**Hand-over note: undercounter bottle fridge**

The customer fits out pubs and hotel bars. They want an undercounter fridge with one glass door and a light inside, so that guests see the stock and staff reach it without leaving the bar. They expect to take about 3,000 a year.

**Where it goes**
- A counter bay 650 mm wide, 600 mm deep and 920 mm high inside. Its sides and top are closed. Air can enter only at the front and leave through a vented rear wall, so 50 mm must stay free behind.
- Floors are up to 10 mm out of level.
- Two people carry it in: 60 kg at most, empty.
- 230 V, 50 Hz, BS 1363 socket. Several share a circuit, so 200 W at most each.
- There is no drain. On humid days expect 0.5 l of condensate.

**What it holds**
- Drinks at 4 to 8 °C in a bar at 30 °C.
- Mixer bottles up to 165 mm tall on two shelves, 20 kg on each. Shelf height must adjust in steps of 20 mm or less.
- Beer bottles up to 240 mm tall, standing at the bottom.
- Staff tug at bottles; a shelf must not slide out with them.

**The door**
- Hinged on the right, opening at least 90°, and closing by itself from any angle.
- Opens with a pull of 60 N or less, and locks with a key.
- The aisle is narrow: nothing on the door's face may stand out more than 5 mm.
- The open door gets knocked: allow 100 N at its free edge.

**Rules and maker**
- Refrigerant with a GWP below 150.
- Surfaces are wiped daily with detergent.
- The maker is a sheet-metal shop that builds bar refrigeration. It has no roll-bonding line.

## Design

## What the bay and the bottles ask

The bay leaves about 620 mm of width once fingers have 30 mm beside the door, and 910 mm of height once a foot is screwed out by 10 mm. I take 601 x 900 mm.

- **Heat at 30 °C outside, 6 °C inside:** glass 0.38 m² x 2.8 W/m²K x 24 K = 25 W. Walls 1.3 m² x 0.023 / 0.037 x 24 = 19 W. Fan and lamp add 16 W, so about 60 W before doors open or warm stock arrives.
- **Shelf:** 20 kg is 196 N. I design for 250 N.
- **Open door:** 100 N at 579 mm from the pivot is 58 N m.

## Choices that shape the cabinet

| Question | Chosen | Rejected, and why |
|---|---|---|
| Place of the machinery | Low at the rear, under a step in the floor | Under a flat floor at 335 mm: 240 + 165 + 165 of bottles and two 11 mm shelves reach 927 mm. The ceiling can't pass 870 |
| Cold surface | Plate of two brazed sheets | Roll-bonded plate: no line for it. Finned coil: frost closes its narrow gaps long before the 33 mm behind a plate |
| Side insulation | 38 mm of foam | 60 mm: saves under 3 W and takes 44 mm of inside width |
| Door frame | PVC core, stainless cladding | Aluminium frame: conducts over a thousand times better than PVC, from cold to warm side |
| Door stop | Slotted stay, 68 mm effective arm | Stop at the hinge, 20 mm arm: 2,900 N instead of 850 N |
| Opening the door | Finger pocket in the left edge | Bar handle: stands out more than 5 mm |

## Air, cold and water

Room air enters 28 slots in the plinth, crosses the condenser and compressor, and leaves by the rear grille. A baffle stops it circling in the bay.

Inside, a 120 mm fan blows cabinet air down a 33 mm gap behind the plate. The plate is 492 x 298 mm. Its 0.5 mm front sheet is pressed with channels 2.5 mm high; the 1 mm back sheet is flat but for two collars that take the tails. Cabinet air is above freezing, so frost melts while the compressor rests.

Water runs along a gutter falling 1.5° to a drain, then to a tray holding about 0.7 l (136 x 156 x 34 mm). The hot discharge tube dips through the tray, 4 mm above its floor, and dries it.

The plate's tails are aluminium and the other lines copper, so two pressed couplings join them without heat. A loop in the suction tube lets the compressor shake.

## A door that shuts itself

The glass alone weighs 7.6 kg (2 x 4 x 526 x 719 mm), the door about 11 kg. A spring cartridge forms the lower pivot and carries it; a pin guides the top. The spring gives 1.2 N m when shut. Friction and gasket drag are estimated at 1.05 N m at worst, so the margin is thin.

Magnets in the gasket hold the door against ferritic side panels; 304 wouldn't attract them. The stay stops the door at 110°. A knock puts 100 x 579 / 68 = 850 N on it, or 58 MPa beside its slot (9.8 x 1.5 mm). The lock's cam swings 9 mm down into the plinth.

## Shelves that stay put

Clips hook into slots at 15 mm pitch. The rails start 12 mm above the step: 33 mm higher, the upper shelf would have only 79 mm under the fan room instead of 112, and the top two slots would take no shelf. The shelf's middle bar takes five eighths of the load: at 196 N, 122 x 482 / 8 = 7,400 N mm. In 8 mm wire that is about 150 MPa against 235; 6 mm wire would see about 350. At 250 N the 8 mm wire reaches 190 MPa. Notched stops drop over the rear clips, so a shelf must be lifted before it comes out.

## Pieces, materials and processes

At 3,000 a year, laser and brake suit the large sheets. Dies pay for small pieces used several times per cooler, and the evaporator's channels need one.

| Pieces | Material | Process and what it asks |
|---|---|---|
| Sides, plinth, top | Stainless 430, 0.6 / 1.5 / 0.8 mm | Laser, brake; inside radius of one thickness |
| Liner, fan panel, door cladding | Stainless 304, 0.6 mm | Laser, brake; cladding mitred in the flat |
| Back, underside, base, baffle, shroud, hinge backing | Galvanised DX51D, 0.6 to 3 mm | Laser, brake; holes clear of bends or drilled later |
| Rear grille | Galvanised, 0.6 mm | Turret punch |
| Rails, clips | Steel DC01, 1 mm | Blanked, formed, powder coated; play for the coat |
| Shelves | Steel S235 wire, stamped stops | Bent, resistance welded, coated |
| Evaporator sheets | 3003 brazing sheet | Pressed or stamped, brazed; sloped, rounded channels |
| Refrigerant lines | Copper; 3003 tails | Bent, with straights between bends |
| Door cores, breaker | PVC | Extruded, mitred; even walls |
| Gasket | TPE | Extruded, corners welded |
| Tray; gutter and grip | PP; ABS | Moulded with 0.6° draft |
| Hinge plates, stay | Stainless 304 | Laser |
| Hinge block, door keys | Aluminium | Sawn, drilled in a jig |
| Insulation | Polyurethane foam | Poured between the skins |

**Bought:** compressor (R600a, 130 W), both fans, drier, controller, lamp, glass unit, lock, closer, couplings, feet and fasteners. Their standard openings set the shape, such as 71 x 29 mm for the controller and a 105 mm square for fan screws.

## Order of assembly

1. Weld shell and liner, bond the backing pieces, fit the breaker and pour the foam.
2. Fit gutter, drain and controller.
3. Build and braze the cooling unit on its base plate, then join base and feet to the cabinet.
4. Fit rails, inside leads and evaporator, and press the couplings. Wire the inside fan and fit its panel; evacuate, charge and seal.
5. Finish the wiring, test the earth, then hook in the clips and lay in the shelves.
6. Build the door round its glass, hang it and clip on the stay. Fit hinge block and top.
7. Screw on the rear grille.

## Check against the brief

| Target | Verdict |
|---|---|
| Bay 650 x 600 x 920 mm, 50 mm behind | Met: 601 x 530 x 900 over screw heads; 70 mm left behind |
| Floor 10 mm out | Met: the M8 stems stay fully in their nuts; 910 mm high |
| 60 kg | 48 kg specified; a tally of pieces gives about 55. To be weighed |
| 230 V, BS 1363, 200 W | Met at rated inputs: 130 + 18 + 12 + 4 = 164 W, 170 W specified; the draw while cooling warm stock to be measured |
| 0.5 l of condensate a day | To be tested; drying estimated at 0.7 l |
| 4 to 8 °C at 30 °C | To be tested |
| 165 mm bottles on both shelves | Lower shelf met, 184 mm. Upper shelf met over its front 220 mm, missed behind: 112 mm under the fan room |
| 240 mm bottles at the bottom | Met in front of the step, 244 mm, but only 229 mm under the two front clips; none fit on it |
| 20 kg a shelf | Met in the shelf wires, 150 of 235 MPa; clips to be tested |
| Steps of 20 mm | Met: 15 mm |
| Shelf stays when tugged | Met unless lifted |
| Hinged right, opens 90° | Met: 110° |
| Closes from any angle | To be tested |
| Pull of 60 N | To be tested; estimated at 23 to 49 N |
| Key lock | Met: cam 9 mm into the plinth |
| Light inside | Met: LED lamp under the ceiling |
| 5 mm off the door's face | Met: lock 2.5 mm |
| 100 N knock | Stay met: 58 MPa, or 174 with a notch factor of 3, against 210 for 304; studs, their seats and the lower pivot, which takes the reaction, to be tested. The door's stud, bent by 850 N x 6.2 mm, sees about 490 MPa in its M6 core if its collar doesn't help, so it must be of class 8.8 steel |
| GWP below 150 | Met: R600a, about 3 |
| Daily wiping | Stainless sides, top, plinth and door frame; detergent on the 430 panels and on the galvanised strips above and below the door opening to be tested |

**Trade-offs, two of them still open**
- Along the door's free edge the gasket seals by clinging. The magnets don't compress its folds, so the drawn 1.2 mm squeeze isn't assured there. The seal must be tested, and the folds made softer if it leaks.
- The finger pocket needs 30 mm free at the left, which the installer must keep.
- A 240 mm bottle has only 4 mm to spare under the lower shelf. The shelf's front clips hang lower, 229 mm above the floor, so the bottle's neck must stay clear of them, 25 mm from each side wall. The buyer has yet to agree to that; otherwise the clips must be redrawn to hang over 11 mm less and be held upright in another way, since their toes would no longer reach the next slot.

**Before release:** the buyer must accept 165 mm bottles on only the front 220 mm of the upper shelf, or the fan room must rise by 55 mm, which gives 112 + 55 = 167 mm behind. That leaves 85 mm of height for a smaller fan and costs air flow, so 4 to 8 °C must be tested with that fan. The model doesn't yet have the raised fan room or the smaller fan.

design.py (build123d, millimetres) builds the pieces and their assembly, and ends with product, the parts list, where each made piece names the folder of its shop programs. Its other words: bodies: what moves as one, the first standing still; joins: how the copies of a body hold; joints: a tree, each at 0 in the pose drawn; holds_by: the pair that keeps a setting, or hand, or load; stops: copies that meet at the end of a range; loops: pins that close a linkage; cables: drawn only; order: each copy with the way it comes from, and how far; show: about six seconds of the product at work; along: threaded on before the wire is fixed; in_place: wound, tied or threaded where it sits; carries: the load of its use; yearly: how many are made in a year; spec: the ratings, loads, sizes and flows of such a product. Part 1 of 3:

FILE: design.py
"""Undercounter bottle cooler: foamed stainless cabinet, glass door, plate evaporator, fan-cooled condenser."""
from itertools import pairwise
from math import cos, dist, radians, sin, tan

from build123d import *


# Cabinet. Its panels share one origin: on the floor, under the middle of the front edge.
WIDTH, DEPTH, HEIGHT = 600, 520, 900
SKIN, COVER, BRACKET, CHASSIS, PLATE = 0.6, 0.8, 1, 1.5, 3  # sheet thicknesses
SEAM, DRAFT = 0.2, 0.6
HALF = WIDTH / 2
TOP_EDGE, TOP_PLAY = 18, 0.5  # play over each side panel
PLINTH_Z0, PLINTH_Z1, PLINTH_FLANGE, PLINTH_DECK = 20, 85, 22, 75
VENTS, VENT_X, VENT_PITCH, VENT_SIZE, VENT_Z = 28, -240, 12, (42, 6), 52
CONTROL_X, CONTROL_CUTOUT = 160, (71, 29)  # standard 71 x 29 controller opening
CONTROL_FACE, KEY_X, CLAMP_Z = 4.5, 27, 12
SIDE_X, FACE_Y, REAR_Y, ROOF_Z = HALF - COVER, 47, DEPTH - COVER, HEIGHT - COVER
LAP = 20
LINER_X, LINER_Y0, LINER_Y1, FLOOR_Z, CEILING_Z = 260, 68, 482, 138, 840
STEP_Y, STEP_Z = 245, 335
REVEAL = 6  # from the liner to the edge of the shell's front flanges
BAY_Y, BAY_Z = 278, 295  # machine bay
GRILLE_Z0, GRILLE_Z1 = 70, 300
GRILLE_X, GRILLE_SLOT, GRILLE_PITCH, GRILLE_COUNT = 39, (6, 36), (13, 48), (36, 3)
FOOT_X, FOOT_Y, FOOT_D = 270, (30, 494), 36
PILOT, CLEAR, FOAM_PILOT = 2.6, 4, 8  # holes for 3.5 mm sheet-metal screws
SHEET_NUTS = {4: (5.4, 7.9, 2), 5: (6.4, 8.7, 2), 6: (8.7, 11, 4), 8: (10.5, 14, 6)}  # hole, body, height
WELD_NUT = (7, 10, 4)  # DIN 929 M5: hole, flats, height
SPRING_LEAF, SPRING_CONE = 0.5, 1.5
M4_CLEAR, M6_CLEAR, BACKING_W, STANDOFF_D, RAIL_STANDOFF, EVAP_STANDOFF = 4.5, 6.6, 20, 7.1, 10, 35
BACKED = SKIN + CHASSIS  # the liner with a backing strip

# Door. A member is drawn as the bottom one: along x, its face at y = 0, its outer edge at z = 0.
DOOR_W, DOOR_H, DOOR_T, DOOR_Y, DOOR_Z, FRAME = 590, 783, 32, 6, 92, 40
CORE_WALL, CHAMBER = 2, 30
PANE, SPACER, LIP_Y, GLASS_BED, GLASS_LAP = 4, 14, 5, 1.5, 8
GLASS_Y, GLASS_T = LIP_Y + GLASS_BED, 2 * PANE + SPACER
SETTING_BLOCK, SETTING_INSET = (60, GLASS_T, FRAME - GLASS_LAP - CHAMBER), 100
GASKET_Z, GASKET_W, GASKET_WALL, SQUEEZE = 11, 16, 0.6, 1.2
GASKET_Y = FACE_Y - DOOR_Y + SQUEEZE
GASKET_WAIST, MAGNET_SIZE, MAGNET_Z = 7, (3, 9), GASKET_Z + 4
MAGNET_Y = GASKET_Y - GASKET_WALL - MAGNET_SIZE[0] / 2
GRIP_AT, GRIP_SLOT, GRIP_DEPTH, GRIP_WALL = (-250, 14.5), (120, 20), 20, 1.5
KEY_LEG, HINGE_LEG, KEY_W, KEY_T, KEY_INSET, KEY_R = 44, 120, 25, 22, 2.7, 1
PIVOT_X, PIVOT_Y, PIN_D, PIN_L, PIN_TAIL, PIN_HEAD = 284, 20, 7.9, 16, 8, 10.4
PIN_COLLAR, COLLAR_T = 12, 1.2
SLEEVE_D, SLEEVE_L, SLEEVE_RIM, SLEEVE_FLANGE = 12, 14, 16, 1.2
SLEEVE_BORE, SLEEVE_PRESS = 8.2, 0.1
CLOSER_L, CLOSER_SQUARE, CLOSER_ARM, CLOSER_FLANGE = 150, 7, 20, 3
SWING, STAY_ARM, STAY_POST, STAY_BACKING = 110, 80, (-60, PIVOT_Y), 60
STAY_W, STAY_T, STAY_PLAY, STUD_D, STUD_COLLAR = 16, 1.5, 0.1, 6, 2.65
BLOCK_X, BLOCK_SECTION, HINGE_SLOT = (208, 296), (25, 16), (10.5, 5.5)
UPPER_HINGE_Z = DOOR_Z + DOOR_H + 4
LOCK_X, LOCK_Z, LOCK_D, LOCK_FLATS, LOCK_L = -215, 16, 16, 13.5, 16
CAM_L, CAM_W, CAM_T, CAM_Y, CAM_SQUARE = 32, 16, 3, 16.5, 7
CAM_SLOT_AT, CAM_SLOT, SLOT_R = (LOCK_X + 9, 11.7), (48, 18.2), 3.5
KEEPER_PLAY, LOCK_CLIP_T, LOCK_GROOVE = (2.5, 1), 0.8, 11.7  # play before and behind the cam

# Shelves
RAIL_Y, RAIL_Z, RAIL_L, RAIL_W = (150, 400), 347, 348, 20
RAIL_DEPTH = RAIL_STANDOFF - BACKED + BRACKET
SLOTS, SLOT_Z, SLOT_PITCH, SLOT_SIZE, RAIL_HOLE_Z = 21, 24, 15, (8, 10), (9, 339)
CLIP_REACH, CLIP_W, CLIP_DROP, CLIP_FOOT, TONGUE_W = 16, 16, 14, 6, 7.4
SHELF_SLOTS, SHELF_Y, SHELF_W, SHELF_D = (1, 14), 288, 490, 296  # between wire centres
FRAME_WIRE, GUARD_WIRE, DECK_WIRE, WIRE_R, SET_DOWN = 8, 5, 3, 10, 0.1
DECK_WIRES, DECK_PITCH, DECK_L, GUARD_W, GUARD_H = 28, 17, SHELF_D + 4, 470, 23
STOP_T, STOP_NOTCH, STOP_DEPTH, STOP_RAMP = 2, CLIP_W + 1.5, 6, 25

# Evaporator and inside fan
EVAP_X, EVAP_Z0, EVAP_Z1, EVAP_R = 246, 392, 690, 3
EVAP_Y = LINER_Y1 + BACKED - EVAP_STANDOFF
RUNS, RUN_Z, RUN_PITCH, RUN_X = 12, 423, 21, 208
TOP_RUN_Z = RUN_Z + (RUNS - 1) * RUN_PITCH
TURN_X, ACCUMULATOR_X = 136, RUN_X - RUN_PITCH
EVAP_FRONT, EVAP_BACK, FLANK = 0.5, 1, 45
CHANNEL_W, CHANNEL_H, BEAD_X, BEAD_W, BEAD_H, BEAD_Z1 = 10, 2.5, 225, 6, 0.8, 660
INLET, OUTLET, COLLAR = (146, RUN_Z + RUN_PITCH), (ACCUMULATOR_X, TOP_RUN_Z), 1.2
PANEL_Y, PANEL_Z, PANEL_LIP_Z, FAN_Z = 374, 700, 668, 770
FAN, FAN_BORE, FAN_PITCH, GUARD_EYE = 120, 116, 105, 1.5  # standard 120 mm fan, M4 on a 105 square
FAN_DEPTH, BAY_FAN_DEPTH = 25, 38
LAMP_Y, LAMP_L = 110, 400
PROBE, LINER_STUD = (110, 760), (60, LINER_Y1, 790)

# Machine bay
COMPRESSOR, COMPRESSOR_HOLES, MOUNT_H, WASHER_T = (150, 360), (170, 70), 21, 1.6
STUB_Y, DISCHARGE, SUCTION_Z, SOCKET = 435, (115, 130), 140, 8
COIL_X, COIL_Y0, COIL_Y1, COIL_Z, COIL_PITCH, COIL_TUBES = -180, 310, 446, 45, 30, 6
FINS, FIN_PITCH, FIN_T, FIN_SIZE = 45, 3, 0.2, (40, 180)
SHROUD_X0, SHROUD_X1, SHROUD_Z = -202, -145, 214
TUBE_Y, RUN_Y, JOINT_Z, JOINT_GAP, COUPLING_L, COUPLING_D = 470, 498, 247, 2, 30, (9, 12)
LOOP_X, LOOP_Z, LOOP_R, DAMPER = -130, 200, 16, (44, 28)  # the suction line's loop
HOT_X, HOT_Y, HOT_Z, HOT_GAP = (22, -86), (450, 325), 240, 4  # the hot-gas loop
P_CLIP_Y, P_CLIP_ARM, P_CLIP_D, P_CLIP_W, P_CLIP_T, BOSS_D, BOSS_HOLE = (350, 420), 10, 9, 9, 1.5, 7.5, 2.8
PROCESS, PROCESS_Z, PROCESS_END, PINCH = (COMPRESSOR[0], 145), 178, 70, 7  # the charging tube
BIG_TUBE, SMALL_TUBE, INLET_TUBE, CAPILLARY = 8, 6, 4, 2
DRIER_X, DRIER_L, WINDING_X, WINDING_R, WINDINGS = -148, 100, 80, 25, 7
LAGGING, LAGGING_X, LAGGING_D, TIE_HOLE = 6, (-110, 122), 26, 5
LOOM_X, LEAD, PASSAGE_W, PASSAGE_R = 218, 2, 13, 2
SADDLE, SADDLE_WALL, FAN_LEAD_Z = (22, 16), 1.5, 223  # a wire saddle's opening and wall
CHANNEL_SADDLE_Y, CHANNEL_SADDLE_Z, RISER_SADDLE, FAN_SADDLE_X = (250, 284), 44.5, (262, BAY_Y, 195), (150, 20, -100)
DRAIN, HOSE_D, SPOUT_D, HOSE_L = (0, 448), 13, 10, 274
GUTTER, GUTTER_WALL, GUTTER_FALL = (500, 46, 24), 2.4, 1.5
TRAY, TRAY_AT, MOULD_WALL, EAR = (140, 160, 36), (-30, 390), 2, 8
SPRUE_RELIEF = 10
BOX_AT, BOX, EARTH_STUD, CORD_Z = (228, 462), (56, 44, 32), (186, 500), 42
PLUG_AT, PLUG = (0, DEPTH + 45), (48, 48, 22)

# Places that follow from the sizes
OUT_X, IN_Y = SIDE_X - SKIN, REAR_Y - SKIN
BASE_Z = PLINTH_Z0 - CHASSIS
EVAP_FACE = EVAP_Y - EVAP_BACK - EVAP_FRONT
COIL_Y, COIL_MID = (COIL_Y0 + COIL_Y1) / 2, COIL_Z + COIL_PITCH * (COIL_TUBES - 1) / 2
COIL_END = COIL_Y1 + 10
HOT_FLOOR, ALONGSIDE = PLINTH_Z0 + MOULD_WALL + HOT_GAP + SMALL_TUBE / 2, (BIG_TUBE + CAPILLARY) / 2
PASSAGES = [((INLET[0] + OUTLET[0]) / 2, 56), (LOOM_X, 18)]  # middle and length: for the tubes, for the leads
PASSAGE_DROP = STEP_Z - BAY_Z + 2
STAY_EYE = (PIVOT_X - STAY_ARM, PIVOT_Y)
SEAT_Z = [RAIL_Z + SLOT_Z + k * SLOT_PITCH - SLOT_SIZE[1] / 2 for k in SHELF_SLOTS]
LOOM = [(LOOM_X + 2.8 * cos(radians(60 * k)), TUBE_Y + 2.8 * sin(radians(60 * k))) for k in range(6)] + [(LOOM_X, TUBE_Y)]

TOP_SCREWS = [(x, REAR_Y, HEIGHT - 11) for x in (-240, 0, 240)]
GRILLE_SCREWS = [(s * (HALF - 12), IN_Y, z) for s in (-1, 1) for z in (100, 280)]
BASE_SCREWS = [(s * (HALF - 12), y, BASE_Z) for s in (-1, 1) for y in (75, 260, 445)]
FEET = [(s * FOOT_X, y, BASE_Z) for s in (-1, 1) for y in FOOT_Y]
LOWER_HINGE_SCREWS = [(x, 36, PLINTH_Z1) for x in (262, 287)]
UPPER_HINGE_SCREWS = [(x, FACE_Y - BLOCK_SECTION[0] / 2, UPPER_HINGE_Z) for x in (220, 248)]
BLOCK_SCREWS = [(x, FACE_Y, HEIGHT - 9.5) for x in (234, 286)]
EVAP_HOLE_Z = (EVAP_Z0 + 20, EVAP_Z1 - 12)
EVAP_SCREWS = [(s * (EVAP_X - 8), EVAP_Y, z) for z in EVAP_HOLE_Z for s in (-1, 1)]
PANEL_SCREWS = [(x, PANEL_Y - 11, CEILING_Z) for x in (-200, 200)]
LAMP_SCREWS = [(s * (LAMP_L / 2 + EAR), LAMP_Y, CEILING_Z) for s in (-1, 1)]
PROBE_SCREW = (PROBE[0], LINER_Y1, PROBE[1])
TRAY_EARS = [(0, s * (TRAY[1] / 2 + EAR)) for s in (-1, 1)]
TRAY_SCREWS = [(TRAY_AT[0], TRAY_AT[1] + y, PLINTH_Z0) for _, y in TRAY_EARS]
P_CLIP_SCREWS = [(x + s * P_CLIP_ARM, y, HOT_FLOOR + P_CLIP_D / 2 - P_CLIP_T) for x, y, s in zip(HOT_X, P_CLIP_Y, (-1, 1))]
BOX_SCREWS = [(BOX_AT[0] + 15 * s, BOX_AT[1] + s * (BOX[1] / 2 + EAR), PLINTH_Z0) for s in (-1, 1)]
SHROUD_SCREWS = [(SHROUD_X1 - 12, y, PLINTH_Z0) for y in (COIL_Y0 - 10, COIL_Y1 + 10)]
BAY_SCREWS = SHROUD_SCREWS + TRAY_SCREWS + BOX_SCREWS
TIES = [(DRIER_X + DRIER_L / 2, RUN_Y, PLINTH_Z0), (WINDING_X, (TUBE_Y + RUN_Y) / 2, PLINTH_Z0)]
MOUNTS = [Pos(*COMPRESSOR, PLINTH_Z0) * p for p in GridLocations(*COMPRESSOR_HOLES, 2, 2)]
FAN_HOLES = list(GridLocations(FAN_PITCH, FAN_PITCH, 2, 2))
COIL_HOLES = [(COIL_X, COIL_Y, COIL_Z + k * COIL_PITCH) for k in range(COIL_TUBES)]

# Centre lines of the tubes: corners, bend radius, outside diameter, wall
TUBES = {
    "hairpin": ([(0, COIL_END, 0), (0, COIL_Y0 - 20, 0), (0, COIL_Y0 - 20, COIL_PITCH), (0, COIL_END, COIL_PITCH)],
                COIL_PITCH / 2, BIG_TUBE, 0.9),
    "return bend": ([(0, 0, 0), (0, 30, 0), (0, 30, COIL_PITCH), (0, 0, COIL_PITCH)], COIL_PITCH / 2, SMALL_TUBE, 0.7),
    # The discharge tube dips through the drip tray and dries it
    "discharge": ([(DISCHARGE[0], STUB_Y - SOCKET, DISCHARGE[1]), *[(x, HOT_Y[0], DISCHARGE[1]) for x in (DISCHARGE[0], HOT_X[0])],
                   *[(HOT_X[0], y, HOT_FLOOR) for y in HOT_Y], *[(HOT_X[1], y, HOT_FLOOR) for y in HOT_Y[::-1]],
                   (HOT_X[1], HOT_Y[0], HOT_Z), (COIL_X, HOT_Y[0], HOT_Z), (COIL_X, RUN_Y, HOT_Z),
                   *[(COIL_X, y, COIL_HOLES[-1][2]) for y in (RUN_Y, COIL_END - SOCKET)]], 12, SMALL_TUBE, 0.7),
    "liquid": ([(COIL_X, COIL_END - SOCKET, COIL_Z), (COIL_X, RUN_Y, COIL_Z), (DRIER_X + SOCKET, RUN_Y, COIL_Z)],
               12, SMALL_TUBE, 0.7),
    # The suction tube's loop lets the compressor shake; the capillary follows it round and warms its gas
    "capillary": ([(x, TUBE_Y, z) for x, z in [
        (WINDING_X, COIL_Z), (INLET[0], COIL_Z), (INLET[0], SUCTION_Z - ALONGSIDE), (LOOP_X - ALONGSIDE, SUCTION_Z - ALONGSIDE),
        (LOOP_X - ALONGSIDE, LOOP_Z + ALONGSIDE), (INLET[0], LOOP_Z + ALONGSIDE), (INLET[0], JOINT_Z - JOINT_GAP)]],
        LOOP_R + ALONGSIDE, CAPILLARY, 0.6),
    "suction": ([(OUTLET[0], STUB_Y - SOCKET, SUCTION_Z), *[(x, TUBE_Y, z) for x, z in [
        (OUTLET[0], SUCTION_Z), (LOOP_X, SUCTION_Z), (LOOP_X, LOOP_Z), (OUTLET[0], LOOP_Z), (OUTLET[0], JOINT_Z - JOINT_GAP)]]],
        LOOP_R, BIG_TUBE, 1),
    # The process tube comes out between the runs of that loop, and ends in the open behind the rear grille
    "process": ([(PROCESS[0], STUB_Y - SOCKET, PROCESS[1]), *[(PROCESS[0], HOT_Y[0], z) for z in (PROCESS[1], PROCESS_Z)],
                 *[(x, RUN_Y, PROCESS_Z) for x in (PROCESS[0], PROCESS_END)]], 12, SMALL_TUBE, 0.7),
    "inlet tail": ([(0, EVAP_Y - EVAP_BACK, INLET[1]), (0, TUBE_Y, INLET[1]), (0, TUBE_Y, JOINT_Z + JOINT_GAP)], 14, INLET_TUBE, 1),
    "outlet tail": ([(0, EVAP_Y - EVAP_BACK, OUTLET[1]), (0, TUBE_Y, OUTLET[1]), (0, TUBE_Y, JOINT_Z + JOINT_GAP)], 18, SMALL_TUBE, 1),
    "shelf frame": ([(SEAM / 2, SHELF_D / 2, 0), (SHELF_W / 2, SHELF_D / 2, 0), (SHELF_W / 2, -SHELF_D / 2, 0),
                     (-SHELF_W / 2, -SHELF_D / 2, 0), (-SHELF_W / 2, SHELF_D / 2, 0), (-SEAM / 2, SHELF_D / 2, 0)],
                    WIRE_R, FRAME_WIRE, 0),
    "shelf guard": ([(-GUARD_W / 2, 0, -2), (-GUARD_W / 2, 0, GUARD_H), (GUARD_W / 2, 0, GUARD_H), (GUARD_W / 2, 0, -2)],
                    WIRE_R, GUARD_WIRE, 0),
}

BASE = (Align.CENTER, Align.CENTER, Align.MIN)
FACING = {"+x": Rot(0, 90, 0), "-x": Rot(0, -90, 0), "+y": Rot(-90, 0, 0), "-y": Rot(90, 0, 0), "+z": Rot(), "-z": Rot(180, 0, 0)}


# Features that many pieces use

def at(point, facing="+z", lift=0):
    """A place whose z axis faces the given way, lifted along it."""
    return Pos(*point) * FACING[facing] * Pos(0, 0, lift)


def bent(points, t):
    """Section of a folded sheet: the points follow one face, the metal lies to their left, bends are R = t inside."""
    left = [Vector(a[1] - b[1], b[0] - a[0]).normalized() * (t / 2) for a, b in pairwise(points)]
    shifts = [left[0], *[a + b for a, b in pairwise(left)], left[-1]]
    with BuildSketch() as section:
        with BuildLine():
            FilletPolyline([Vector(p) + shift for p, shift in zip(points, shifts)], radius=1.5 * t)
        trace(line_width=t)
    return section.sketch


def prism(axis, section, start, end, mode=Mode.ADD):
    """Extrudes a section along x, y or z; it is drawn in the other two axes."""
    plane, way = {"x": (Plane.YZ, 1), "y": (Plane.XZ, -1), "z": (Plane.XY, 1)}[axis]
    extrude(plane.offset(way * start) * section, amount=way * (end - start), dir=plane.z_dir, mode=mode)


def outline(*points):
    with BuildSketch() as shape:
        with BuildLine():
            Polyline(*points, close=True)
        make_face()
    return shape.sketch


def block(xs, ys, zs, mode=Mode.ADD):
    """A box between two values on each axis."""
    with Locations((min(xs), min(ys), min(zs))):
        Box(*[abs(b - a) for a, b in (xs, ys, zs)], align=Align.MIN, mode=mode)


def patch(us, vs, mode=Mode.ADD):
    """A rectangle between two values on each axis of the sketch."""
    with Locations((us[0], vs[0])):
        Rectangle(us[1] - us[0], vs[1] - vs[0], align=Align.MIN, mode=mode)


def rod(d, start, end, mode=Mode.ADD):
    """A cylinder along z."""
    with Locations((0, 0, start)):
        Cylinder(d / 2, end - start, align=BASE, mode=mode)


def holes(axis, points, d, reach=5):
    with Locations(*[at(p, "+" + axis) for p in points]):
        Hole(d / 2, reach)


def member(section, length):
    """A profile along x with both ends mitred; the length is taken at z = 0."""
    with BuildPart() as bar:
        prism("x", section, -length, length)
        for s in (-1, 1):
            split(bisect_by=Plane((s * length / 2, 0, 0), z_dir=(-s, 0, -1)))
    return bar.part


def tube(corners, radius, d, wall):
    with BuildPart() as bent_tube:
        with BuildLine() as path:
            points = [Vector(p) for p in corners]
            here = points[0]
            for a, b, c in zip(points, points[1:], points[2:]):
                into, onward = (b - a).normalized(), (c - b).normalized()
                if (b - into * radius - here).length > 0.01:
                    Line(here, b - into * radius)
                here = b + onward * radius
                TangentArc(b - into * radius, here, tangent=into)
            Line(here, points[-1])
        with BuildSketch(Plane(points[0], z_dir=points[1] - points[0])):
            Circle(d / 2)
            if wall:
                Circle(d / 2 - wall, mode=Mode.SUBTRACT)
        sweep(path=path.wire())
    return bent_tube.part


def ring(d, bore, length):
    with BuildPart() as part:
        rod(d, 0, length)
        if bore:
            Hole(bore / 2)
    return part.part


# Cabinet

def make_side(s):
    """Side panel, s = -1 left and 1 right; ferritic, so that the gasket's magnets cling to its front flange."""
    z0, z1, edge = PLINTH_Z1, ROOF_Z - SKIN, SIDE_X - LAP
    with BuildPart() as side:
        plan = [(LINER_X + REVEAL, FACE_Y), (SIDE_X, FACE_Y), (SIDE_X, IN_Y), (edge, IN_Y)]
        prism("z", bent([(s * x, y) for x, y in plan][::s], SKIN), z0 + 2 * SKIN, z1 - 2 * SKIN)
        front = [(edge + 2, z0), (SIDE_X, z0), (SIDE_X, z1), (edge + 2, z1)]
        prism("y", bent([(s * x, z) for x, z in front][::s], SKIN), FACE_Y + 2 * SKIN, IN_Y - 2 * SKIN)
        holes("y", GRILLE_SCREWS, 5)
        holes("y", BLOCK_SCREWS, 5.5)
    return side.part


def make_back():
    """Back, roof and the header over the door in one fold"""
    with BuildPart() as back:
        section = [(REAR_Y, GRILLE_Z1), (REAR_Y, ROOF_Z), (FACE_Y, ROOF_Z), (FACE_Y, CEILING_Z + REVEAL)]
        prism("x", bent(section, SKIN), -SIDE_X + 2, SIDE_X - 2)
        for s in (-1, 1):
            block((s * (LINER_X + REVEAL - SEAM), s * HALF), (0, FACE_Y + 2), (CEILING_Z, HEIGHT), Mode.SUBTRACT)
        holes("y", TOP_SCREWS, PILOT)
        holes("y", BLOCK_SCREWS, 5.5)
        holes("z", [(0, LINER_Y1 + 15, ROOF_Z)], 22)  # the foam is poured here
    return back.part

def make_underside():
    """Floor skin, stepped over the machine bay"""
    z0 = PLINTH_Z1 + SKIN
    with BuildPart() as under:
        section = [(FACE_Y, FLOOR_Z - REVEAL), (FACE_Y, z0), (BAY_Y, z0), (BAY_Y, BAY_Z), (IN_Y, BAY_Z), (IN_Y, BAY_Z + LAP)]
        prism("x", bent(section, SKIN), -OUT_X + 2 * SKIN, OUT_X - 2 * SKIN)
        flanges = [(OUT_X, BAY_Z - 15), (OUT_X, BAY_Z + SKIN), (-OUT_X, BAY_Z + SKIN), (-OUT_X, BAY_Z - 15)]
        prism("y", bent(flanges, SKIN), BAY_Y + 3, IN_Y - 4)
        for s in (-1, 1):
            block((s * (LINER_X + REVEAL - SEAM), s * HALF), (0, FACE_Y + 2), (0, FLOOR_Z), Mode.SUBTRACT)
            block((s * (SIDE_X - LAP - SEAM), s * HALF), (IN_Y - 2, DEPTH), (BAY_Z - 1, STEP_Z), Mode.SUBTRACT)
        passages(BAY_Z)
    return under.part


def passage_section(grow=0, which=PASSAGES):
    with BuildSketch() as section:
        for x, length in which:
            with Locations((x, TUBE_Y)):
                RectangleRounded(length + 2 * grow, PASSAGE_W + 2 * grow, PASSAGE_R + grow)
    return section.sketch


def step_openings():
    """For the gutter's two sleeves and the drain hose."""
    with BuildSketch() as openings:
        add(passage_section(GUTTER_WALL + SEAM))
        with Locations(DRAIN):
            Circle(HOSE_D / 2 + 0.25)
    return openings.sketch


def passages(z, reach=5):
    prism("z", step_openings(), z - reach, z + reach, Mode.SUBTRACT)


def make_plinth():
    """One channel, folded round the front and both sides."""
    t, z0, z1, edge, gap = CHASSIS, PLINTH_Z0, PLINTH_Z1, HALF - PLINTH_FLANGE, 0.8
    with BuildPart() as plinth:
        prism("z", bent([(-HALF, IN_Y), (-HALF, 0), (HALF, 0), (HALF, IN_Y)], t), z0 + 2 * t, z1 - 2 * t)
        prism("x", bent([(PLINTH_DECK, z1), (0, z1), (0, z0), (PLINTH_FLANGE, z0)], t), -HALF + 2 * t + gap, HALF - 2 * t - gap)
        for s in (-1, 1):
            channel = [(s * edge, z0), (s * HALF, z0), (s * HALF, z1), (s * edge, z1)]
            prism("y", bent(channel[::s], t), 2 * t + gap, IN_Y)
            mitre = outline(*[(s * x, y) for x, y in [
                (HALF - 2 * t, 2 * t), (HALF - 2 * t, 2 * t + gap), (edge, PLINTH_FLANGE + gap), (edge, PLINTH_DECK),
                (edge - gap, PLINTH_DECK), (edge - gap, PLINTH_FLANGE), (HALF - 2 * t - gap, 2 * t)]])
            prism("z", mitre, z0, z1, Mode.SUBTRACT)
        block((-HALF, HALF), (IN_Y - 2 * t - SEAM, DEPTH), (z0, z0 + 2 * t), Mode.SUBTRACT)  # passes the base plate's flange
        with BuildSketch(Plane.XZ):
            with Locations(*[(VENT_X + k * VENT_PITCH, VENT_Z) for k in range(VENTS)]):
                SlotOverall(*VENT_SIZE, rotation=90)
            with Locations((CONTROL_X, VENT_Z)):
                Rectangle(*CONTROL_CUTOUT)
        extrude(amount=-t, mode=Mode.SUBTRACT)
        with BuildSketch(Plane.XY.offset(z1)):  # keeper for the lock's cam
            with Locations((CAM_SLOT_AT[0], DOOR_Y + CAM_Y - KEEPER_PLAY[0])):
                SlotOverall(CAM_SLOT[0], CAM_T + sum(KEEPER_PLAY), align=(Align.CENTER, Align.MIN))
        extrude(amount=-t, mode=Mode.SUBTRACT)
        holes("z", LOWER_HINGE_SCREWS, WELD_NUT[0])
        holes("z", [(*STAY_POST, z1)], M6_CLEAR)
        holes("z", BASE_SCREWS, 3.3)
    return plinth.part


def make_top():
    t, z0, half = COVER, HEIGHT - TOP_EDGE, HALF + TOP_PLAY
    with BuildPart() as top:
        prism("x", bent([(DEPTH, z0), (DEPTH, HEIGHT), (0, HEIGHT), (0, z0)], t), -half + 2 * t, half - 2 * t)
        prism("y", bent([(half, z0), (half, HEIGHT), (-half, HEIGHT), (-half, z0)], t), 2 * t, DEPTH - 2 * t)
        for y in (0, DEPTH - t):  # the front and rear edges close the corners
            block((-half, half), (y, y + t), (z0, HEIGHT - 2 * t))
        for x in (-half, half - t):
            block((x, x + t), (t + SEAM, DEPTH - t - SEAM), (z0, HEIGHT - 2 * t))
        holes("y", TOP_SCREWS, CLEAR)
    return top.part


def liner_section(grow=0, front=LINER_Y0):
    return [(front, CEILING_Z + grow), (LINER_Y1 + grow, CEILING_Z + grow), (LINER_Y1 + grow, STEP_Z - grow),
            (STEP_Y + grow, STEP_Z - grow), (STEP_Y + grow, FLOOR_Z - grow), (front, FLOOR_Z - grow)]


def make_liner():
    with BuildPart() as liner:
        prism("x", bent(liner_section(), SKIN), -LINER_X, LINER_X)
        holes("y", [(x, LINER_Y1, z) for x, _, z in EVAP_SCREWS], STANDOFF_D + 2 * SEAM)
        holes("y", [PROBE_SCREW], PILOT)
        holes("z", PANEL_SCREWS + LAMP_SCREWS, PILOT)
        passages(STEP_Z)
    return liner.part


def make_liner_side():
    with BuildPart() as side:
        prism("x", outline(*liner_section(SKIN)), 0, SKIN)
        holes("x", [(0, y, RAIL_Z + z) for y in RAIL_Y for z in RAIL_HOLE_Z], STANDOFF_D + 2 * SEAM)
    return side.part


def make_liner_backing():
    """Foamed in behind the liner with two standoffs, whose rear ends are taped; for a rail or the evaporator"""
    evaporator, rail = (upper - lower for lower, upper in (EVAP_HOLE_Z, RAIL_HOLE_Z))
    with BuildPart() as strip:
        block((-BACKING_W / 2, BACKING_W / 2), (-12, rail + 12), (0, CHASSIS))
        holes("z", [(0, y, 0) for y in (0, evaporator, rail)], STANDOFF_D)
    return strip.part


def make_screw_backing():
    """Foamed in behind the liner at each sheet-metal screw"""
    with BuildPart() as pad:
        Box(BACKING_W, BACKING_W, CHASSIS, align=BASE)
        Hole(2.8 / 2)
    return pad.part


def breaker_section():
    """Thermal breaker: its groove takes the liner's edge, its flange laps the shell's."""
    t, groove = 1.5, LINER_Y0 - FACE_Y
    with BuildSketch() as section:
        patch((-t, groove + 8), (0, t))
        patch((-t, 0), (-REVEAL - 4, t))
        patch((0, 3), (-REVEAL, -REVEAL + t))
        patch((groove - t, groove + 8), (-SKIN - t, 0))
        patch((groove, groove + 8), (-SKIN, 0), Mode.SUBTRACT)
    return section.sketch


def make_breaker(length):
    return member(breaker_section(), length)


def make_insulation(drilled=True):
    """Rigid polyurethane of 40 kg/m3, foamed between shell and liner
    Drawn without the pockets that backing, nuts, screw tips and breakers leave in it"""
    y0, y1, z0, z1 = FACE_Y + SKIN, BAY_Y - SKIN, PLINTH_Z1 + 2 * SKIN, BAY_Z + SKIN
    with BuildPart() as foam:
        prism("x", outline((y0, z0), (y1, z0), (y1, z1), (IN_Y, z1), (IN_Y, ROOF_Z - SKIN), (y0, ROOF_Z - SKIN)), -OUT_X, OUT_X)
        prism("x", outline(*liner_section(SKIN, y0)), -LINER_X - SKIN, LINER_X + SKIN, Mode.SUBTRACT)
        passages(STEP_Z, STEP_Z - BAY_Z)
        if drilled:
            holes("y", [*TOP_SCREWS, PROBE_SCREW], PILOT, FOAM_PILOT)
            holes("z", PANEL_SCREWS, PILOT, FOAM_PILOT)
    return foam.part


def make_base_plate():
    """Carries the cooling unit and the feet"""
    t = CHASSIS
    with BuildPart() as base:
        prism("x", bent([(2 * t, BASE_Z), (IN_Y, BASE_Z), (IN_Y, PLINTH_Z1 - 2)], t), -HALF + 2 * t, HALF - 2 * t)
        holes("z", BASE_SCREWS, 4.8)
        holes("z", FEET, SHEET_NUTS[8][0])
        holes("z", [m.position for m in MOUNTS], SHEET_NUTS[6][0])
        holes("z", BAY_SCREWS, SHEET_NUTS[4][0])
        holes("z", TIES, TIE_HOLE)
        holes("z", [(*TRAY_AT, BASE_Z)], SPRUE_RELIEF)  # takes the stub of the tray's sprue, so that the tray lies flat
        holes("z", [(*EARTH_STUD, BASE_Z)], 4)
        holes("y", [(BOX_AT[0], IN_Y, CORD_Z)], 15)
    return base.part


def make_baffle():
    """Parts the bay, so that air comes in by the plinth's vents, through the condenser and out at the rear.
    Spot welded to the base plate, it stiffens that next to the compressor"""
    t, z0, y0, x1 = BRACKET, PLINTH_Z0, BAY_Y + 1, HALF - PLINTH_FLANGE - 1
    with BuildPart() as baffle:
        prism("z", bent([(SHROUD_X0 - t, IN_Y - 2), (SHROUD_X0 - t, y0), (x1, y0)], t), z0 + 2 * t, BAY_Z - 1)
        block((SHROUD_X0 + t, x1), (y0, y0 + t), (PLINTH_Z1 + 10, BAY_Z), Mode.SUBTRACT)
        block((SHROUD_X0 - t, SHROUD_X0 + t), (y0, y0 + 2 * t), (PLINTH_Z1 + 10, BAY_Z), Mode.SUBTRACT)
        prism("y", bent([(SHROUD_X0 - LAP, z0), (SHROUD_X0, z0), (SHROUD_X0, z0 + 9)], t), y0 + 10, IN_Y - 4)
        prism("x", bent([(y0 - LAP + 2, z0), (y0 + t, z0), (y0 + t, z0 + 9)], t), SHROUD_X0 + 10, x1)
        block((SHROUD_X0 - t, SHROUD_X0), (COIL_Y0 + 2, COIL_Y1 - 2), (z0 + 10, SHROUD_Z - 2), Mode.SUBTRACT)
    return baffle.part


def make_rear_grille():
    """"""
    with BuildPart() as grille:
        with BuildSketch():
            RectangleRounded(2 * SIDE_X - 4, GRILLE_Z1 - GRILLE_Z0 - 2 * SEAM, 0.1)
            with Locations((GRILLE_X, 0)), GridLocations(*GRILLE_PITCH, *GRILLE_COUNT):
                SlotOverall(*GRILLE_SLOT[::-1], rotation=90, mode=Mode.SUBTRACT)
        extrude(amount=SKIN)
        holes("z", [(x, (GRILLE_Z0 + GRILLE_Z1) / 2 - z, 0) for x, _, z in GRILLE_SCREWS], CLEAR)
    return grille.part


# Door

def core_section():
    """Black PVC: a chamber for the corner keys, a channel for the glass, a T-groove for the gasket"""
    w, glass_back = CORE_WALL, GLASS_Y + GLASS_T + GLASS_BED
    with BuildSketch() as section:
        patch((SKIN, DOOR_T), (SKIN, CHAMBER))
        patch((SKIN + w, DOOR_T - w), (SKIN + w, CHAMBER - w), Mode.SUBTRACT)
        patch((DOOR_T - 7, DOOR_T), (GASKET_Z - 5.5, GASKET_Z + 5.5))
        patch((DOOR_T - 5, DOOR_T - w), (GASKET_Z - 3.5, GASKET_Z + 3.5), Mode.SUBTRACT)
        patch((DOOR_T - w, DOOR_T), (GASKET_Z - 1.5, GASKET_Z + 1.5), Mode.SUBTRACT)
        patch((SKIN, SKIN + w), (CHAMBER, FRAME - SKIN))
        patch((SKIN, LIP_Y), (FRAME - SKIN - w, FRAME - SKIN))
        patch((glass_back, glass_back + w), (CHAMBER, FRAME))
        fillet(section.vertices(), SKIN)
    return section.sketch


def edge_slot(place, size):
    """A slot through the outer edge of a door member."""
    with BuildSketch(mode=Mode.PRIVATE) as slot:
        with Locations(place):
            RectangleRounded(*size, SLOT_R)
    prism("z", slot.sketch, 0, 5, Mode.SUBTRACT)


def make_core_right():
    return member(core_section(), DOOR_H)


def make_core_left():
    with BuildPart() as core:
        add(make_core_right())
        edge_slot(GRIP_AT, GRIP_SLOT)
    return core.part


def make_core_top():
    with BuildPart() as core:
        add(member(core_section(), DOOR_W))
        holes("z", [(-PIVOT_X, PIVOT_Y - DOOR_Y, 0)], SLEEVE_D + 0.5)
    return core.part


BOTTOM_HOLES = [(0, SLEEVE_D + 0.5), (CLOSER_ARM, M4_CLEAR), (STAY_ARM, M6_CLEAR)]  # from the pivot, and across


def bottom_openings():
    """Holes for the closer, its screw and the stay's stud; a slot for the lock's cam and its two clips."""
    for arm, d in BOTTOM_HOLES:
        holes("z", [(PIVOT_X - arm, PIVOT_Y - DOOR_Y, 0)], d)
    edge_slot(CAM_SLOT_AT, CAM_SLOT)


def make_core_bottom():
    with BuildPart() as core:
        add(member(core_section(), DOOR_W))
        bottom_openings()
        holes("y", [(LOCK_X, 0, LOCK_Z)], LOCK_D + 0.5)
    return core.part


def make_cladding(length):
    """Stainless cladding of a door member, mitred in the flat."""
    end, bend = length / 2 - SEAM, 2 * SKIN
    half = [(end - bend, 0), (end - bend, bend), (end - FRAME + bend, FRAME - bend), (end - FRAME, FRAME - bend), (end - FRAME, FRAME)]
    with BuildPart() as face:
        prism("x", bent([(LIP_Y - SKIN, FRAME), (0, FRAME), (0, 0), (DOOR_T, 0)], SKIN), -end, end)
        prism("y", outline(*half, *[(-x, z) for x, z in half[::-1]]), 0, DOOR_T, Mode.INTERSECT)
    return face.part


def make_face_left():
    with BuildPart() as face:
        add(make_cladding(DOOR_H))
        edge_slot(GRIP_AT, GRIP_SLOT)
    return face.part


def make_door_grip():
    """A finger pocket in the door's left edge"""
    t, (length, width) = GRIP_WALL, (side - 0.6 for side in GRIP_SLOT)
    with BuildPart() as grip:
        with BuildSketch():
            RectangleRounded(length + 6, width + 6, SLOT_R + 3)
        extrude(amount=-t)
        with BuildSketch():
            RectangleRounded(length, width, SLOT_R)
        extrude(amount=GRIP_DEPTH, taper=DRAFT)
        with BuildSketch(Plane.XY.offset(-t)):
            RectangleRounded(length - 2 * t, width - 2 * t, SLOT_R - t)
        extrude(amount=GRIP_DEPTH, taper=DRAFT, mode=Mode.SUBTRACT)
        fillet(grip.faces(Select.LAST).filter_by(Plane.XY).sort_by(Axis.Z)[-1].edges(), t / 2)
    return grip.part


def make_face_top():
    with BuildPart() as face:
        add(make_cladding(DOOR_W))
        holes("z", [(-PIVOT_X, PIVOT_Y - DOOR_Y, 0)], SLEEVE_D + 0.5)
    return face.part


def double_d(play=0):
    """The lock's barrel: 16 across, with two flats."""
    with BuildSketch() as section:
        Circle(LOCK_D / 2 + play)
        Rectangle(LOCK_FLATS + 2 * play, 2 * LOCK_D, mode=Mode.INTERSECT)
    return section.sketch


def make_face_bottom():
    with BuildPart() as face:
        add(make_cladding(DOOR_W))
        bottom_openings()
        prism("y", Pos(LOCK_X, LOCK_Z) * double_d(0.15), 0, SKIN, Mode.SUBTRACT)
    return face.part


def key_section():
    with BuildSketch() as section:
        patch((0, KEY_LEG), (0, KEY_W))
        patch((0, KEY_W), (0, KEY_LEG))
        fillet(section.vertices(), KEY_R)
    return section.sketch


def make_corner_key():
    """Sawn from an aluminium section and bonded into two chambers"""
    with BuildPart() as key:
        prism("y", key_section(), -KEY_T / 2, KEY_T / 2)
    return key.part


KEY_SEAT = (DOOR_W / 2 - KEY_INSET - PIVOT_X, 0, 0)
KEY_THREAD, STAY_THREAD = ((KEY_SEAT[0] + arm, 0, 0) for arm in (CLOSER_ARM, STAY_ARM))


def make_hinge_key():
    """A corner key with a seat for pivot sleeve or closer, tapped for the closer's screw.
    Its long leg takes the stay's stud, so that stop and pivot bear on one piece"""
    with BuildPart() as key:
        with BuildSketch(Plane.XZ):
            patch((0, HINGE_LEG), (0, KEY_W))
            patch((0, KEY_W), (0, KEY_LEG))
            fillet(vertices().sort_by_distance((KEY_W, KEY_W))[0], KEY_R)
        extrude(amount=KEY_T / 2, both=True)
        holes("z", [KEY_SEAT], SLEEVE_D, KEY_LEG)
        holes("z", [KEY_THREAD], 4, KEY_W)
        holes("z", [STAY_THREAD], STUD_D, KEY_W)
    return key.part


def gasket_section():
    """A dart for the door's groove, two soft folds and a pocket for the magnet, drawn unsqueezed.
    The pocket leans inboard of the pivot on shallow folds, so that at the hinge it slides home and doesn't roll over"""
    t, edge, sole = GASKET_WALL, GASKET_W / 2, DOOR_T + 1
    pocket_y, pocket_z = MAGNET_Y - MAGNET_SIZE[0] / 2 - t, MAGNET_SIZE[1] / 2 + t
    with BuildSketch() as section:
        for s in (-1, 1):
            with BuildLine():
                FilletPolyline((sole - t / 2, GASKET_Z + s * (edge - t)), ((sole + pocket_y) / 2, GASKET_Z + s * GASKET_WAIST / 2),
                               (pocket_y + t / 2, MAGNET_Z + s * (pocket_z - t)), radius=1)
            trace(line_width=t)
        patch((DOOR_T, sole), (GASKET_Z - edge, GASKET_Z + edge))
        with Locations((MAGNET_Y, MAGNET_Z)):
            RectangleRounded(MAGNET_SIZE[0] + 2 * t, 2 * pocket_z, t / 2)
            Rectangle(*MAGNET_SIZE, mode=Mode.SUBTRACT)
        patch((DOOR_T - CORE_WALL, DOOR_T), (GASKET_Z - 1.5, GASKET_Z + 1.5))
        add(outline(*[(DOOR_T - y, GASKET_Z + z) for y, z in [(2, -2.8), (2, 2.8), (4.5, 0.8), (4.5, -0.8)]]))
    return section.sketch


def make_gasket(length):
    return member(gasket_section(), length)


def make_pivot_sleeve():
    """Pressed into the hinge key and shut in by the hinge; it runs on the pin"""
    with BuildPart() as sleeve:
        rod(SLEEVE_D + SLEEVE_PRESS, 0, SLEEVE_L)
        chamfer(sleeve.edges().sort_by(Axis.Z)[-1], 0.5)
        rod(SLEEVE_RIM, -SLEEVE_FLANGE, 0)
        Hole(SLEEVE_BORE / 2)
    return sleeve.part


def make_hinge_pin(riveted=True):
    """Its collar stands on the hinge plate, its tail is riveted flush into the countersink"""
    flare = (PIN_HEAD - PIN_TAIL) / 2
    with BuildPart() as pin:
        rod(PIN_D, COLLAR_T, COLLAR_T + PIN_L)
        chamfer(pin.edges().sort_by(Axis.Z)[-1], 1)
        rod(PIN_COLLAR, 0, COLLAR_T)
        rod(PIN_TAIL, -PLATE if riveted else -PLATE - 0.4, 0)
        if riveted:
            with Locations((0, 0, -PLATE)):
                Cone(PIN_HEAD / 2, PIN_TAIL / 2, flare, align=BASE)
    return pin.part


def make_lower_hinge():
    """A plate on the plinth's corner; its square hole holds the closer's spindle"""
    with BuildPart() as hinge:
        with BuildSketch():
            patch((-30, 13), (1 - PIVOT_Y, FACE_Y - PIVOT_Y - 3.5))
            fillet(vertices(), 3)
            Rectangle(CLOSER_SQUARE + 0.2, CLOSER_SQUARE + 0.2, mode=Mode.SUBTRACT)
        extrude(amount=PLATE)
        holes("z", [(x - PIVOT_X, y - PIVOT_Y, 0) for x, y, _ in LOWER_HINGE_SCREWS], 5.5)
    return hinge.part


def make_upper_hinge(drilled=True):
    """Screwed from below, where a key reaches with the door open; its slots set the door level"""
    with BuildPart() as hinge:
        with BuildSketch():
            patch((BLOCK_X[0] - PIVOT_X, 11), (-11, FACE_Y - PIVOT_Y - 4))
            fillet(vertices(), 3)
            with Locations(*[(x - PIVOT_X, y - PIVOT_Y) for x, y, _ in UPPER_HINGE_SCREWS]):
                SlotOverall(*HINGE_SLOT, mode=Mode.SUBTRACT)
        extrude(amount=PLATE)
        if drilled:
            with Locations((0, 0, PLATE)):
                CounterSinkHole(PIN_TAIL / 2, PIN_HEAD / 2, counter_sink_angle=90)
    return hinge.part


def make_hinge_block():
    """A bar on the header, under the top, tapped for the upper hinge"""
    depth, height = BLOCK_SECTION
    with BuildPart() as bar:
        block(BLOCK_X, (FACE_Y - depth, FACE_Y), (UPPER_HINGE_Z + PLATE, UPPER_HINGE_Z + PLATE + height))
        holes("y", BLOCK_SCREWS, 5.5, depth)
        holes("z", UPPER_HINGE_SCREWS, 5, PLATE + height)
    return bar.part

def make_door_stay():
    """A slotted link from the door to the plinth; the end of its slot stops the open door"""
    eye_open = (PIVOT_X - STAY_ARM * cos(radians(SWING)), PIVOT_Y - STAY_ARM * sin(radians(SWING)))
    shut, reach = dist(STAY_EYE, STAY_POST) - 3, dist(eye_open, STAY_POST) - 2 * STAY_PLAY
    with BuildPart() as stay:
        with BuildSketch():
            SlotCenterPoint((-reach / 2, 0), (0, 0), STAY_W)
            SlotCenterPoint((-(shut + reach) / 2, 0), (-shut, 0), STUD_D + 2 * STAY_PLAY, mode=Mode.SUBTRACT)
            Circle(STUD_D / 2 + STAY_PLAY, mode=Mode.SUBTRACT)
        extrude(amount=STAY_T)
    return stay.part


def make_stay_backing():
    """Spot welded under the plinth's deck, from its front bend to beneath the cabinet; it holds the nut of the stay's post"""
    with BuildPart() as backing:
        with BuildSketch(), Locations((0, 5 - PIVOT_Y)):
            RectangleRounded(STAY_BACKING, STAY_BACKING, 3, align=(Align.CENTER, Align.MIN))
        extrude(amount=PLATE)
        Hole(SHEET_NUTS[6][0] / 2)
    return backing.part


def make_hinge_backing(drilled=True):
    """An angle, bonded behind the header and along the right side"""
    y = FACE_Y + SKIN
    with BuildPart() as backing:
        prism("z", bent([(220, y), (OUT_X, y), (OUT_X, y + 60)], PLATE), CEILING_Z + 20, ROOF_Z - 1.5)
        if drilled:
            holes("y", BLOCK_SCREWS, SHEET_NUTS[5][0])
    return backing.part


def make_lock_cam():
    """"""
    with BuildPart() as cam:
        with BuildSketch():
            with Locations(((CAM_L - CAM_W / 2) / 2, 0)):
                SlotOverall(CAM_L + CAM_W / 2, CAM_W)
            Rectangle(CAM_SQUARE + 0.2, CAM_SQUARE + 0.2, mode=Mode.SUBTRACT)
        extrude(amount=CAM_T)
    return cam.part


# Shelves

def make_rail():
    w = RAIL_W / 2
    with BuildPart() as rail:
        prism("z", bent([(0, -w), (RAIL_DEPTH, -w), (RAIL_DEPTH, w), (0, w)], BRACKET), 0, RAIL_L)
        with BuildSketch(Plane.YZ):
            with Locations(*[(0, SLOT_Z + k * SLOT_PITCH) for k in range(SLOTS)]):
                RectangleRounded(*SLOT_SIZE, 0.5)
        extrude(amount=RAIL_DEPTH, mode=Mode.SUBTRACT)
        holes("x", [(RAIL_DEPTH, 0, z) for z in RAIL_HOLE_Z], M4_CLEAR)
    return rail.part


def make_shelf_clip():
    """Its tongue hooks down behind a slot's lower edge, its wings bear on the rail's face, and its toe in the next slot keeps it upright."""
    t, w, z0, toe = BRACKET, CLIP_W / 2, -CLIP_DROP, TONGUE_W / 2
    with BuildPart() as clip:
        prism("x", bent([(w, z0), (w, t), (-w, t), (-w, z0), (toe, z0)], t), 0, CLIP_REACH)
        prism("y", outline((CLIP_FOOT, z0), (CLIP_REACH, z0), (CLIP_REACH, -5), (CLIP_FOOT, z0 + 3 * t)), -w, w, Mode.SUBTRACT)
        prism("y", bent([(1, t), (-3 * t, t), (-3 * t, -5)], t), -toe, toe)
        block((-3 * t, 0), (-toe, toe), (z0, z0 + t))
    return clip.part


def make_shelf_frame():
    """Its two ends are butt welded; drawn with a gap"""
    return tube(*TUBES["shelf frame"])


def make_shelf_guard():
    return tube(*TUBES["shelf guard"])


def make_shelf_bar():
    return ring(FRAME_WIRE, 0, SHELF_W - FRAME_WIRE)


def make_shelf_stop():
    """Inside each side wire. Its ramp rides over the rear clip and its notch drops onto it,
    so that the shelf neither slides off nor hits the evaporator"""
    y, top = STOP_NOTCH / 2, FRAME_WIRE / 2 - 1
    bottom = -FRAME_WIRE / 2 - STOP_DEPTH
    end = y + STOP_T + (-top - bottom) / tan(radians(STOP_RAMP))
    with BuildPart() as stop:
        prism("x", outline((-y - 5, top), (-y - 5, bottom), (-y, bottom), (-y, -top), (y, -top), (y, bottom), (y + STOP_T, bottom),
                           (end, -top), (end, top)), -STOP_T / 2, STOP_T / 2)
    return stop.part


def make_deck_wire():
    return ring(DECK_WIRE, 0, DECK_L)


# Evaporator and inside fan

def channel_path():
    """Against the flow: from the accumulator along the bottom, up the left edge, then to and fro down to the inlet."""
    with BuildLine() as path:
        FilletPolyline((ACCUMULATOR_X, RUN_Z), (-RUN_X, RUN_Z), (-RUN_X, TOP_RUN_Z), (TURN_X, TOP_RUN_Z), radius=18)
        turns = [TURN_X if k % 2 else -RUN_X + 1.5 * RUN_PITCH for k in range(1, RUNS - 1)]
        for k, (x, onward) in enumerate(pairwise(turns + [INLET[0]])):
            z = TOP_RUN_Z - k * RUN_PITCH
            TangentArc((x, z), (x, z - RUN_PITCH), tangent=(x, 0))
            Line((x, z - RUN_PITCH), (onward, z - RUN_PITCH))
    return path.wire()


def channel_plan(grow):
    """The channel ends in the accumulator, three linked risers with the outlet at their top, so that liquid stays in the plate."""
    width, rise = CHANNEL_W + 2 * grow, TOP_RUN_Z - RUN_Z
    with BuildSketch() as plan:
        SlotArc(channel_path(), width)
        with Locations((ACCUMULATOR_X, RUN_Z + rise / 2)):
            RectangleRounded(2 * RUN_PITCH + width, rise + width, CHANNEL_W + grow)
            with GridLocations(RUN_PITCH, rise / 3, 2, 3):
                SlotOverall(rise / 3 - width, RUN_PITCH - width, rotation=90, mode=Mode.SUBTRACT)
        fillet(plan.vertices().sort_by_distance((ACCUMULATOR_X - RUN_PITCH - width / 2, RUN_Z + width / 2))[0], CHANNEL_W / 2 - grow)
    return plan.sketch


def bead_plan(grow):
    with BuildSketch() as plan:
        for x in (-BEAD_X, BEAD_X):
            SlotArc(Edge.make_line((x, EVAP_Z0 - 10), (x, BEAD_Z1)), BEAD_W + 2 * grow)
    return plan.sketch


def evaporator_holes():
    holes("z", [(x, z, 0) for x, _, z in EVAP_SCREWS], M4_CLEAR)


def evaporator_sheet(z0, z1):
    with BuildSketch(mode=Mode.PRIVATE) as sheet:
        patch((-EVAP_X, EVAP_X), (EVAP_Z0, EVAP_Z1))
        fillet(sheet.vertices(), EVAP_R)
    prism("z", sheet.sketch, z0, z1)


def relief(lift):
    """The evaporator's face, lifted by a sheet's thickness or not, as a solid from below; all its edges are rounded."""
    with BuildPart() as part:
        block((-EVAP_X - 20, EVAP_X + 20), (EVAP_Z0 - 20, EVAP_Z1 + 20), (-10, lift))
        for plan, height, radius in ((channel_plan, CHANNEL_H, 2), (bead_plan, BEAD_H, 1)):
            extrude(Pos(0, 0, lift) * plan(lift * tan(radians(FLANK / 2))), amount=height, dir=(0, 0, 1), taper=FLANK)
            roots, *_, crests = part.edges(Select.LAST).group_by(Axis.Z)
            fillet(crests, radius + lift)
            fillet(roots, radius + EVAP_FRONT - lift)
    return part.part


def make_evaporator_front():
    """Pressed from annealed sheet and brazed to the back sheet, since the shop has no roll-bond line"""
    with BuildPart() as front:
        evaporator_sheet(0, 10)
        add(relief(EVAP_FRONT), mode=Mode.INTERSECT)
        add(relief(0), mode=Mode.SUBTRACT)
        evaporator_holes()
    return front.part


PORTS = [(INLET, INLET_TUBE), (OUTLET, SMALL_TUBE)]


def make_evaporator_back():
    with BuildPart() as back:
        evaporator_sheet(-EVAP_BACK, 0)
        evaporator_holes()
        for place, d in PORTS:  # drawn collars, the sockets of the tails
            with Locations(at((*place, -EVAP_BACK), "-z")):
                Cylinder((d + EVAP_BACK) / 2, COLLAR, align=BASE)
                Hole(d / 2)
    return back.part


def make_fan_panel():
    """Closes the room behind the fan, so that the air goes down behind the evaporator."""
    t, lip = SKIN, EVAP_FACE - SKIN
    with BuildPart() as panel:
        section = [(PANEL_Y - LAP, CEILING_Z - t), (PANEL_Y, CEILING_Z - t), (PANEL_Y, PANEL_Z), (lip, PANEL_Z), (lip, PANEL_LIP_Z)]
        prism("x", bent(section, t), -EVAP_X + 2 * t, EVAP_X - 2 * t)
        wings = [(-EVAP_X, LINER_Y1 - 1), (-EVAP_X, PANEL_Y), (EVAP_X, PANEL_Y), (EVAP_X, LINER_Y1 - 1)]
        prism("z", bent(wings, t), PANEL_Z + 2, CEILING_Z - 3)
        holes("y", [(0, PANEL_Y, FAN_Z)], FAN_BORE)
        holes("y", [(at((0, PANEL_Y, FAN_Z), "+y") * p).position for p in FAN_HOLES], 4.5)
        holes("y", EVAP_SCREWS[2:], M4_CLEAR)
        holes("z", PANEL_SCREWS, CLEAR)
    return panel.part


GUTTER_REAR = TUBE_Y + PASSAGE_W / 2 + GUTTER_WALL


def gutter_fall(z):
    """All that lies above a floor which falls from both ends to the drain."""
    half, rise = GUTTER[0], GUTTER[0] * tan(radians(GUTTER_FALL))
    return outline((-half, z + rise), (DRAIN[0], z), (half, z + rise), (half, 2 * GUTTER[2]), (-half, 2 * GUTTER[2]))


def make_gutter():
    """Under the evaporator and its tails. Two sleeves rise to its rim and line the step's openings for tubes and leads"""
    (length, width, height), t, y1 = GUTTER, GUTTER_WALL, GUTTER_REAR
    with BuildSketch() as room:
        patch((t - length / 2, length / 2 - t), (y1 - width + t, y1 - t))
        for x, span in PASSAGES:
            patch((x - span / 2 - t, x + span / 2 + t), (y1 - PASSAGE_W - 2 * t, y1), Mode.SUBTRACT)
        fillet(room.vertices(), PASSAGE_R + t)
    with BuildPart() as gutter:
        with BuildSketch(), Locations((0, y1 - width / 2)):
            RectangleRounded(length, width, PASSAGE_R + 2 * t)
        extrude(amount=height, taper=DRAFT)
        with BuildPart(mode=Mode.SUBTRACT) as trough:
            extrude(room.sketch, amount=height, taper=-DRAFT)
            prism("y", gutter_fall(1 + t), 0, DEPTH, Mode.INTERSECT)
            floor = trough.faces().filter_by(lambda face: face.normal_at().Z < -0.99)
            fillet(floor.edges().filter_by(lambda edge: abs(edge.center().X - DRAIN[0]) > 1), t / 4)
        with BuildPart(mode=Mode.SUBTRACT):
            extrude(room.sketch, amount=height, taper=DRAFT)
            prism("y", gutter_fall(1), 0, DEPTH, Mode.SUBTRACT)
        extrude(passage_section(t), amount=-PASSAGE_DROP, taper=DRAFT)
        for amount in (height, -PASSAGE_DROP):
            extrude(passage_section(), amount=amount, taper=-DRAFT, mode=Mode.SUBTRACT)
        with Locations(at((*DRAIN, 0), "-z")):
            Cylinder(SPOUT_D / 2, 2, align=(Align.CENTER, Align.CENTER, Align.MAX))
            Cone(SPOUT_D / 2, SPOUT_D / 2 - 0.15, 14, align=BASE)
            Cone(3, 3.15, 14, align=BASE, mode=Mode.SUBTRACT)
        holes("z", [(*DRAIN, t)], 6, t)
    return gutter.part
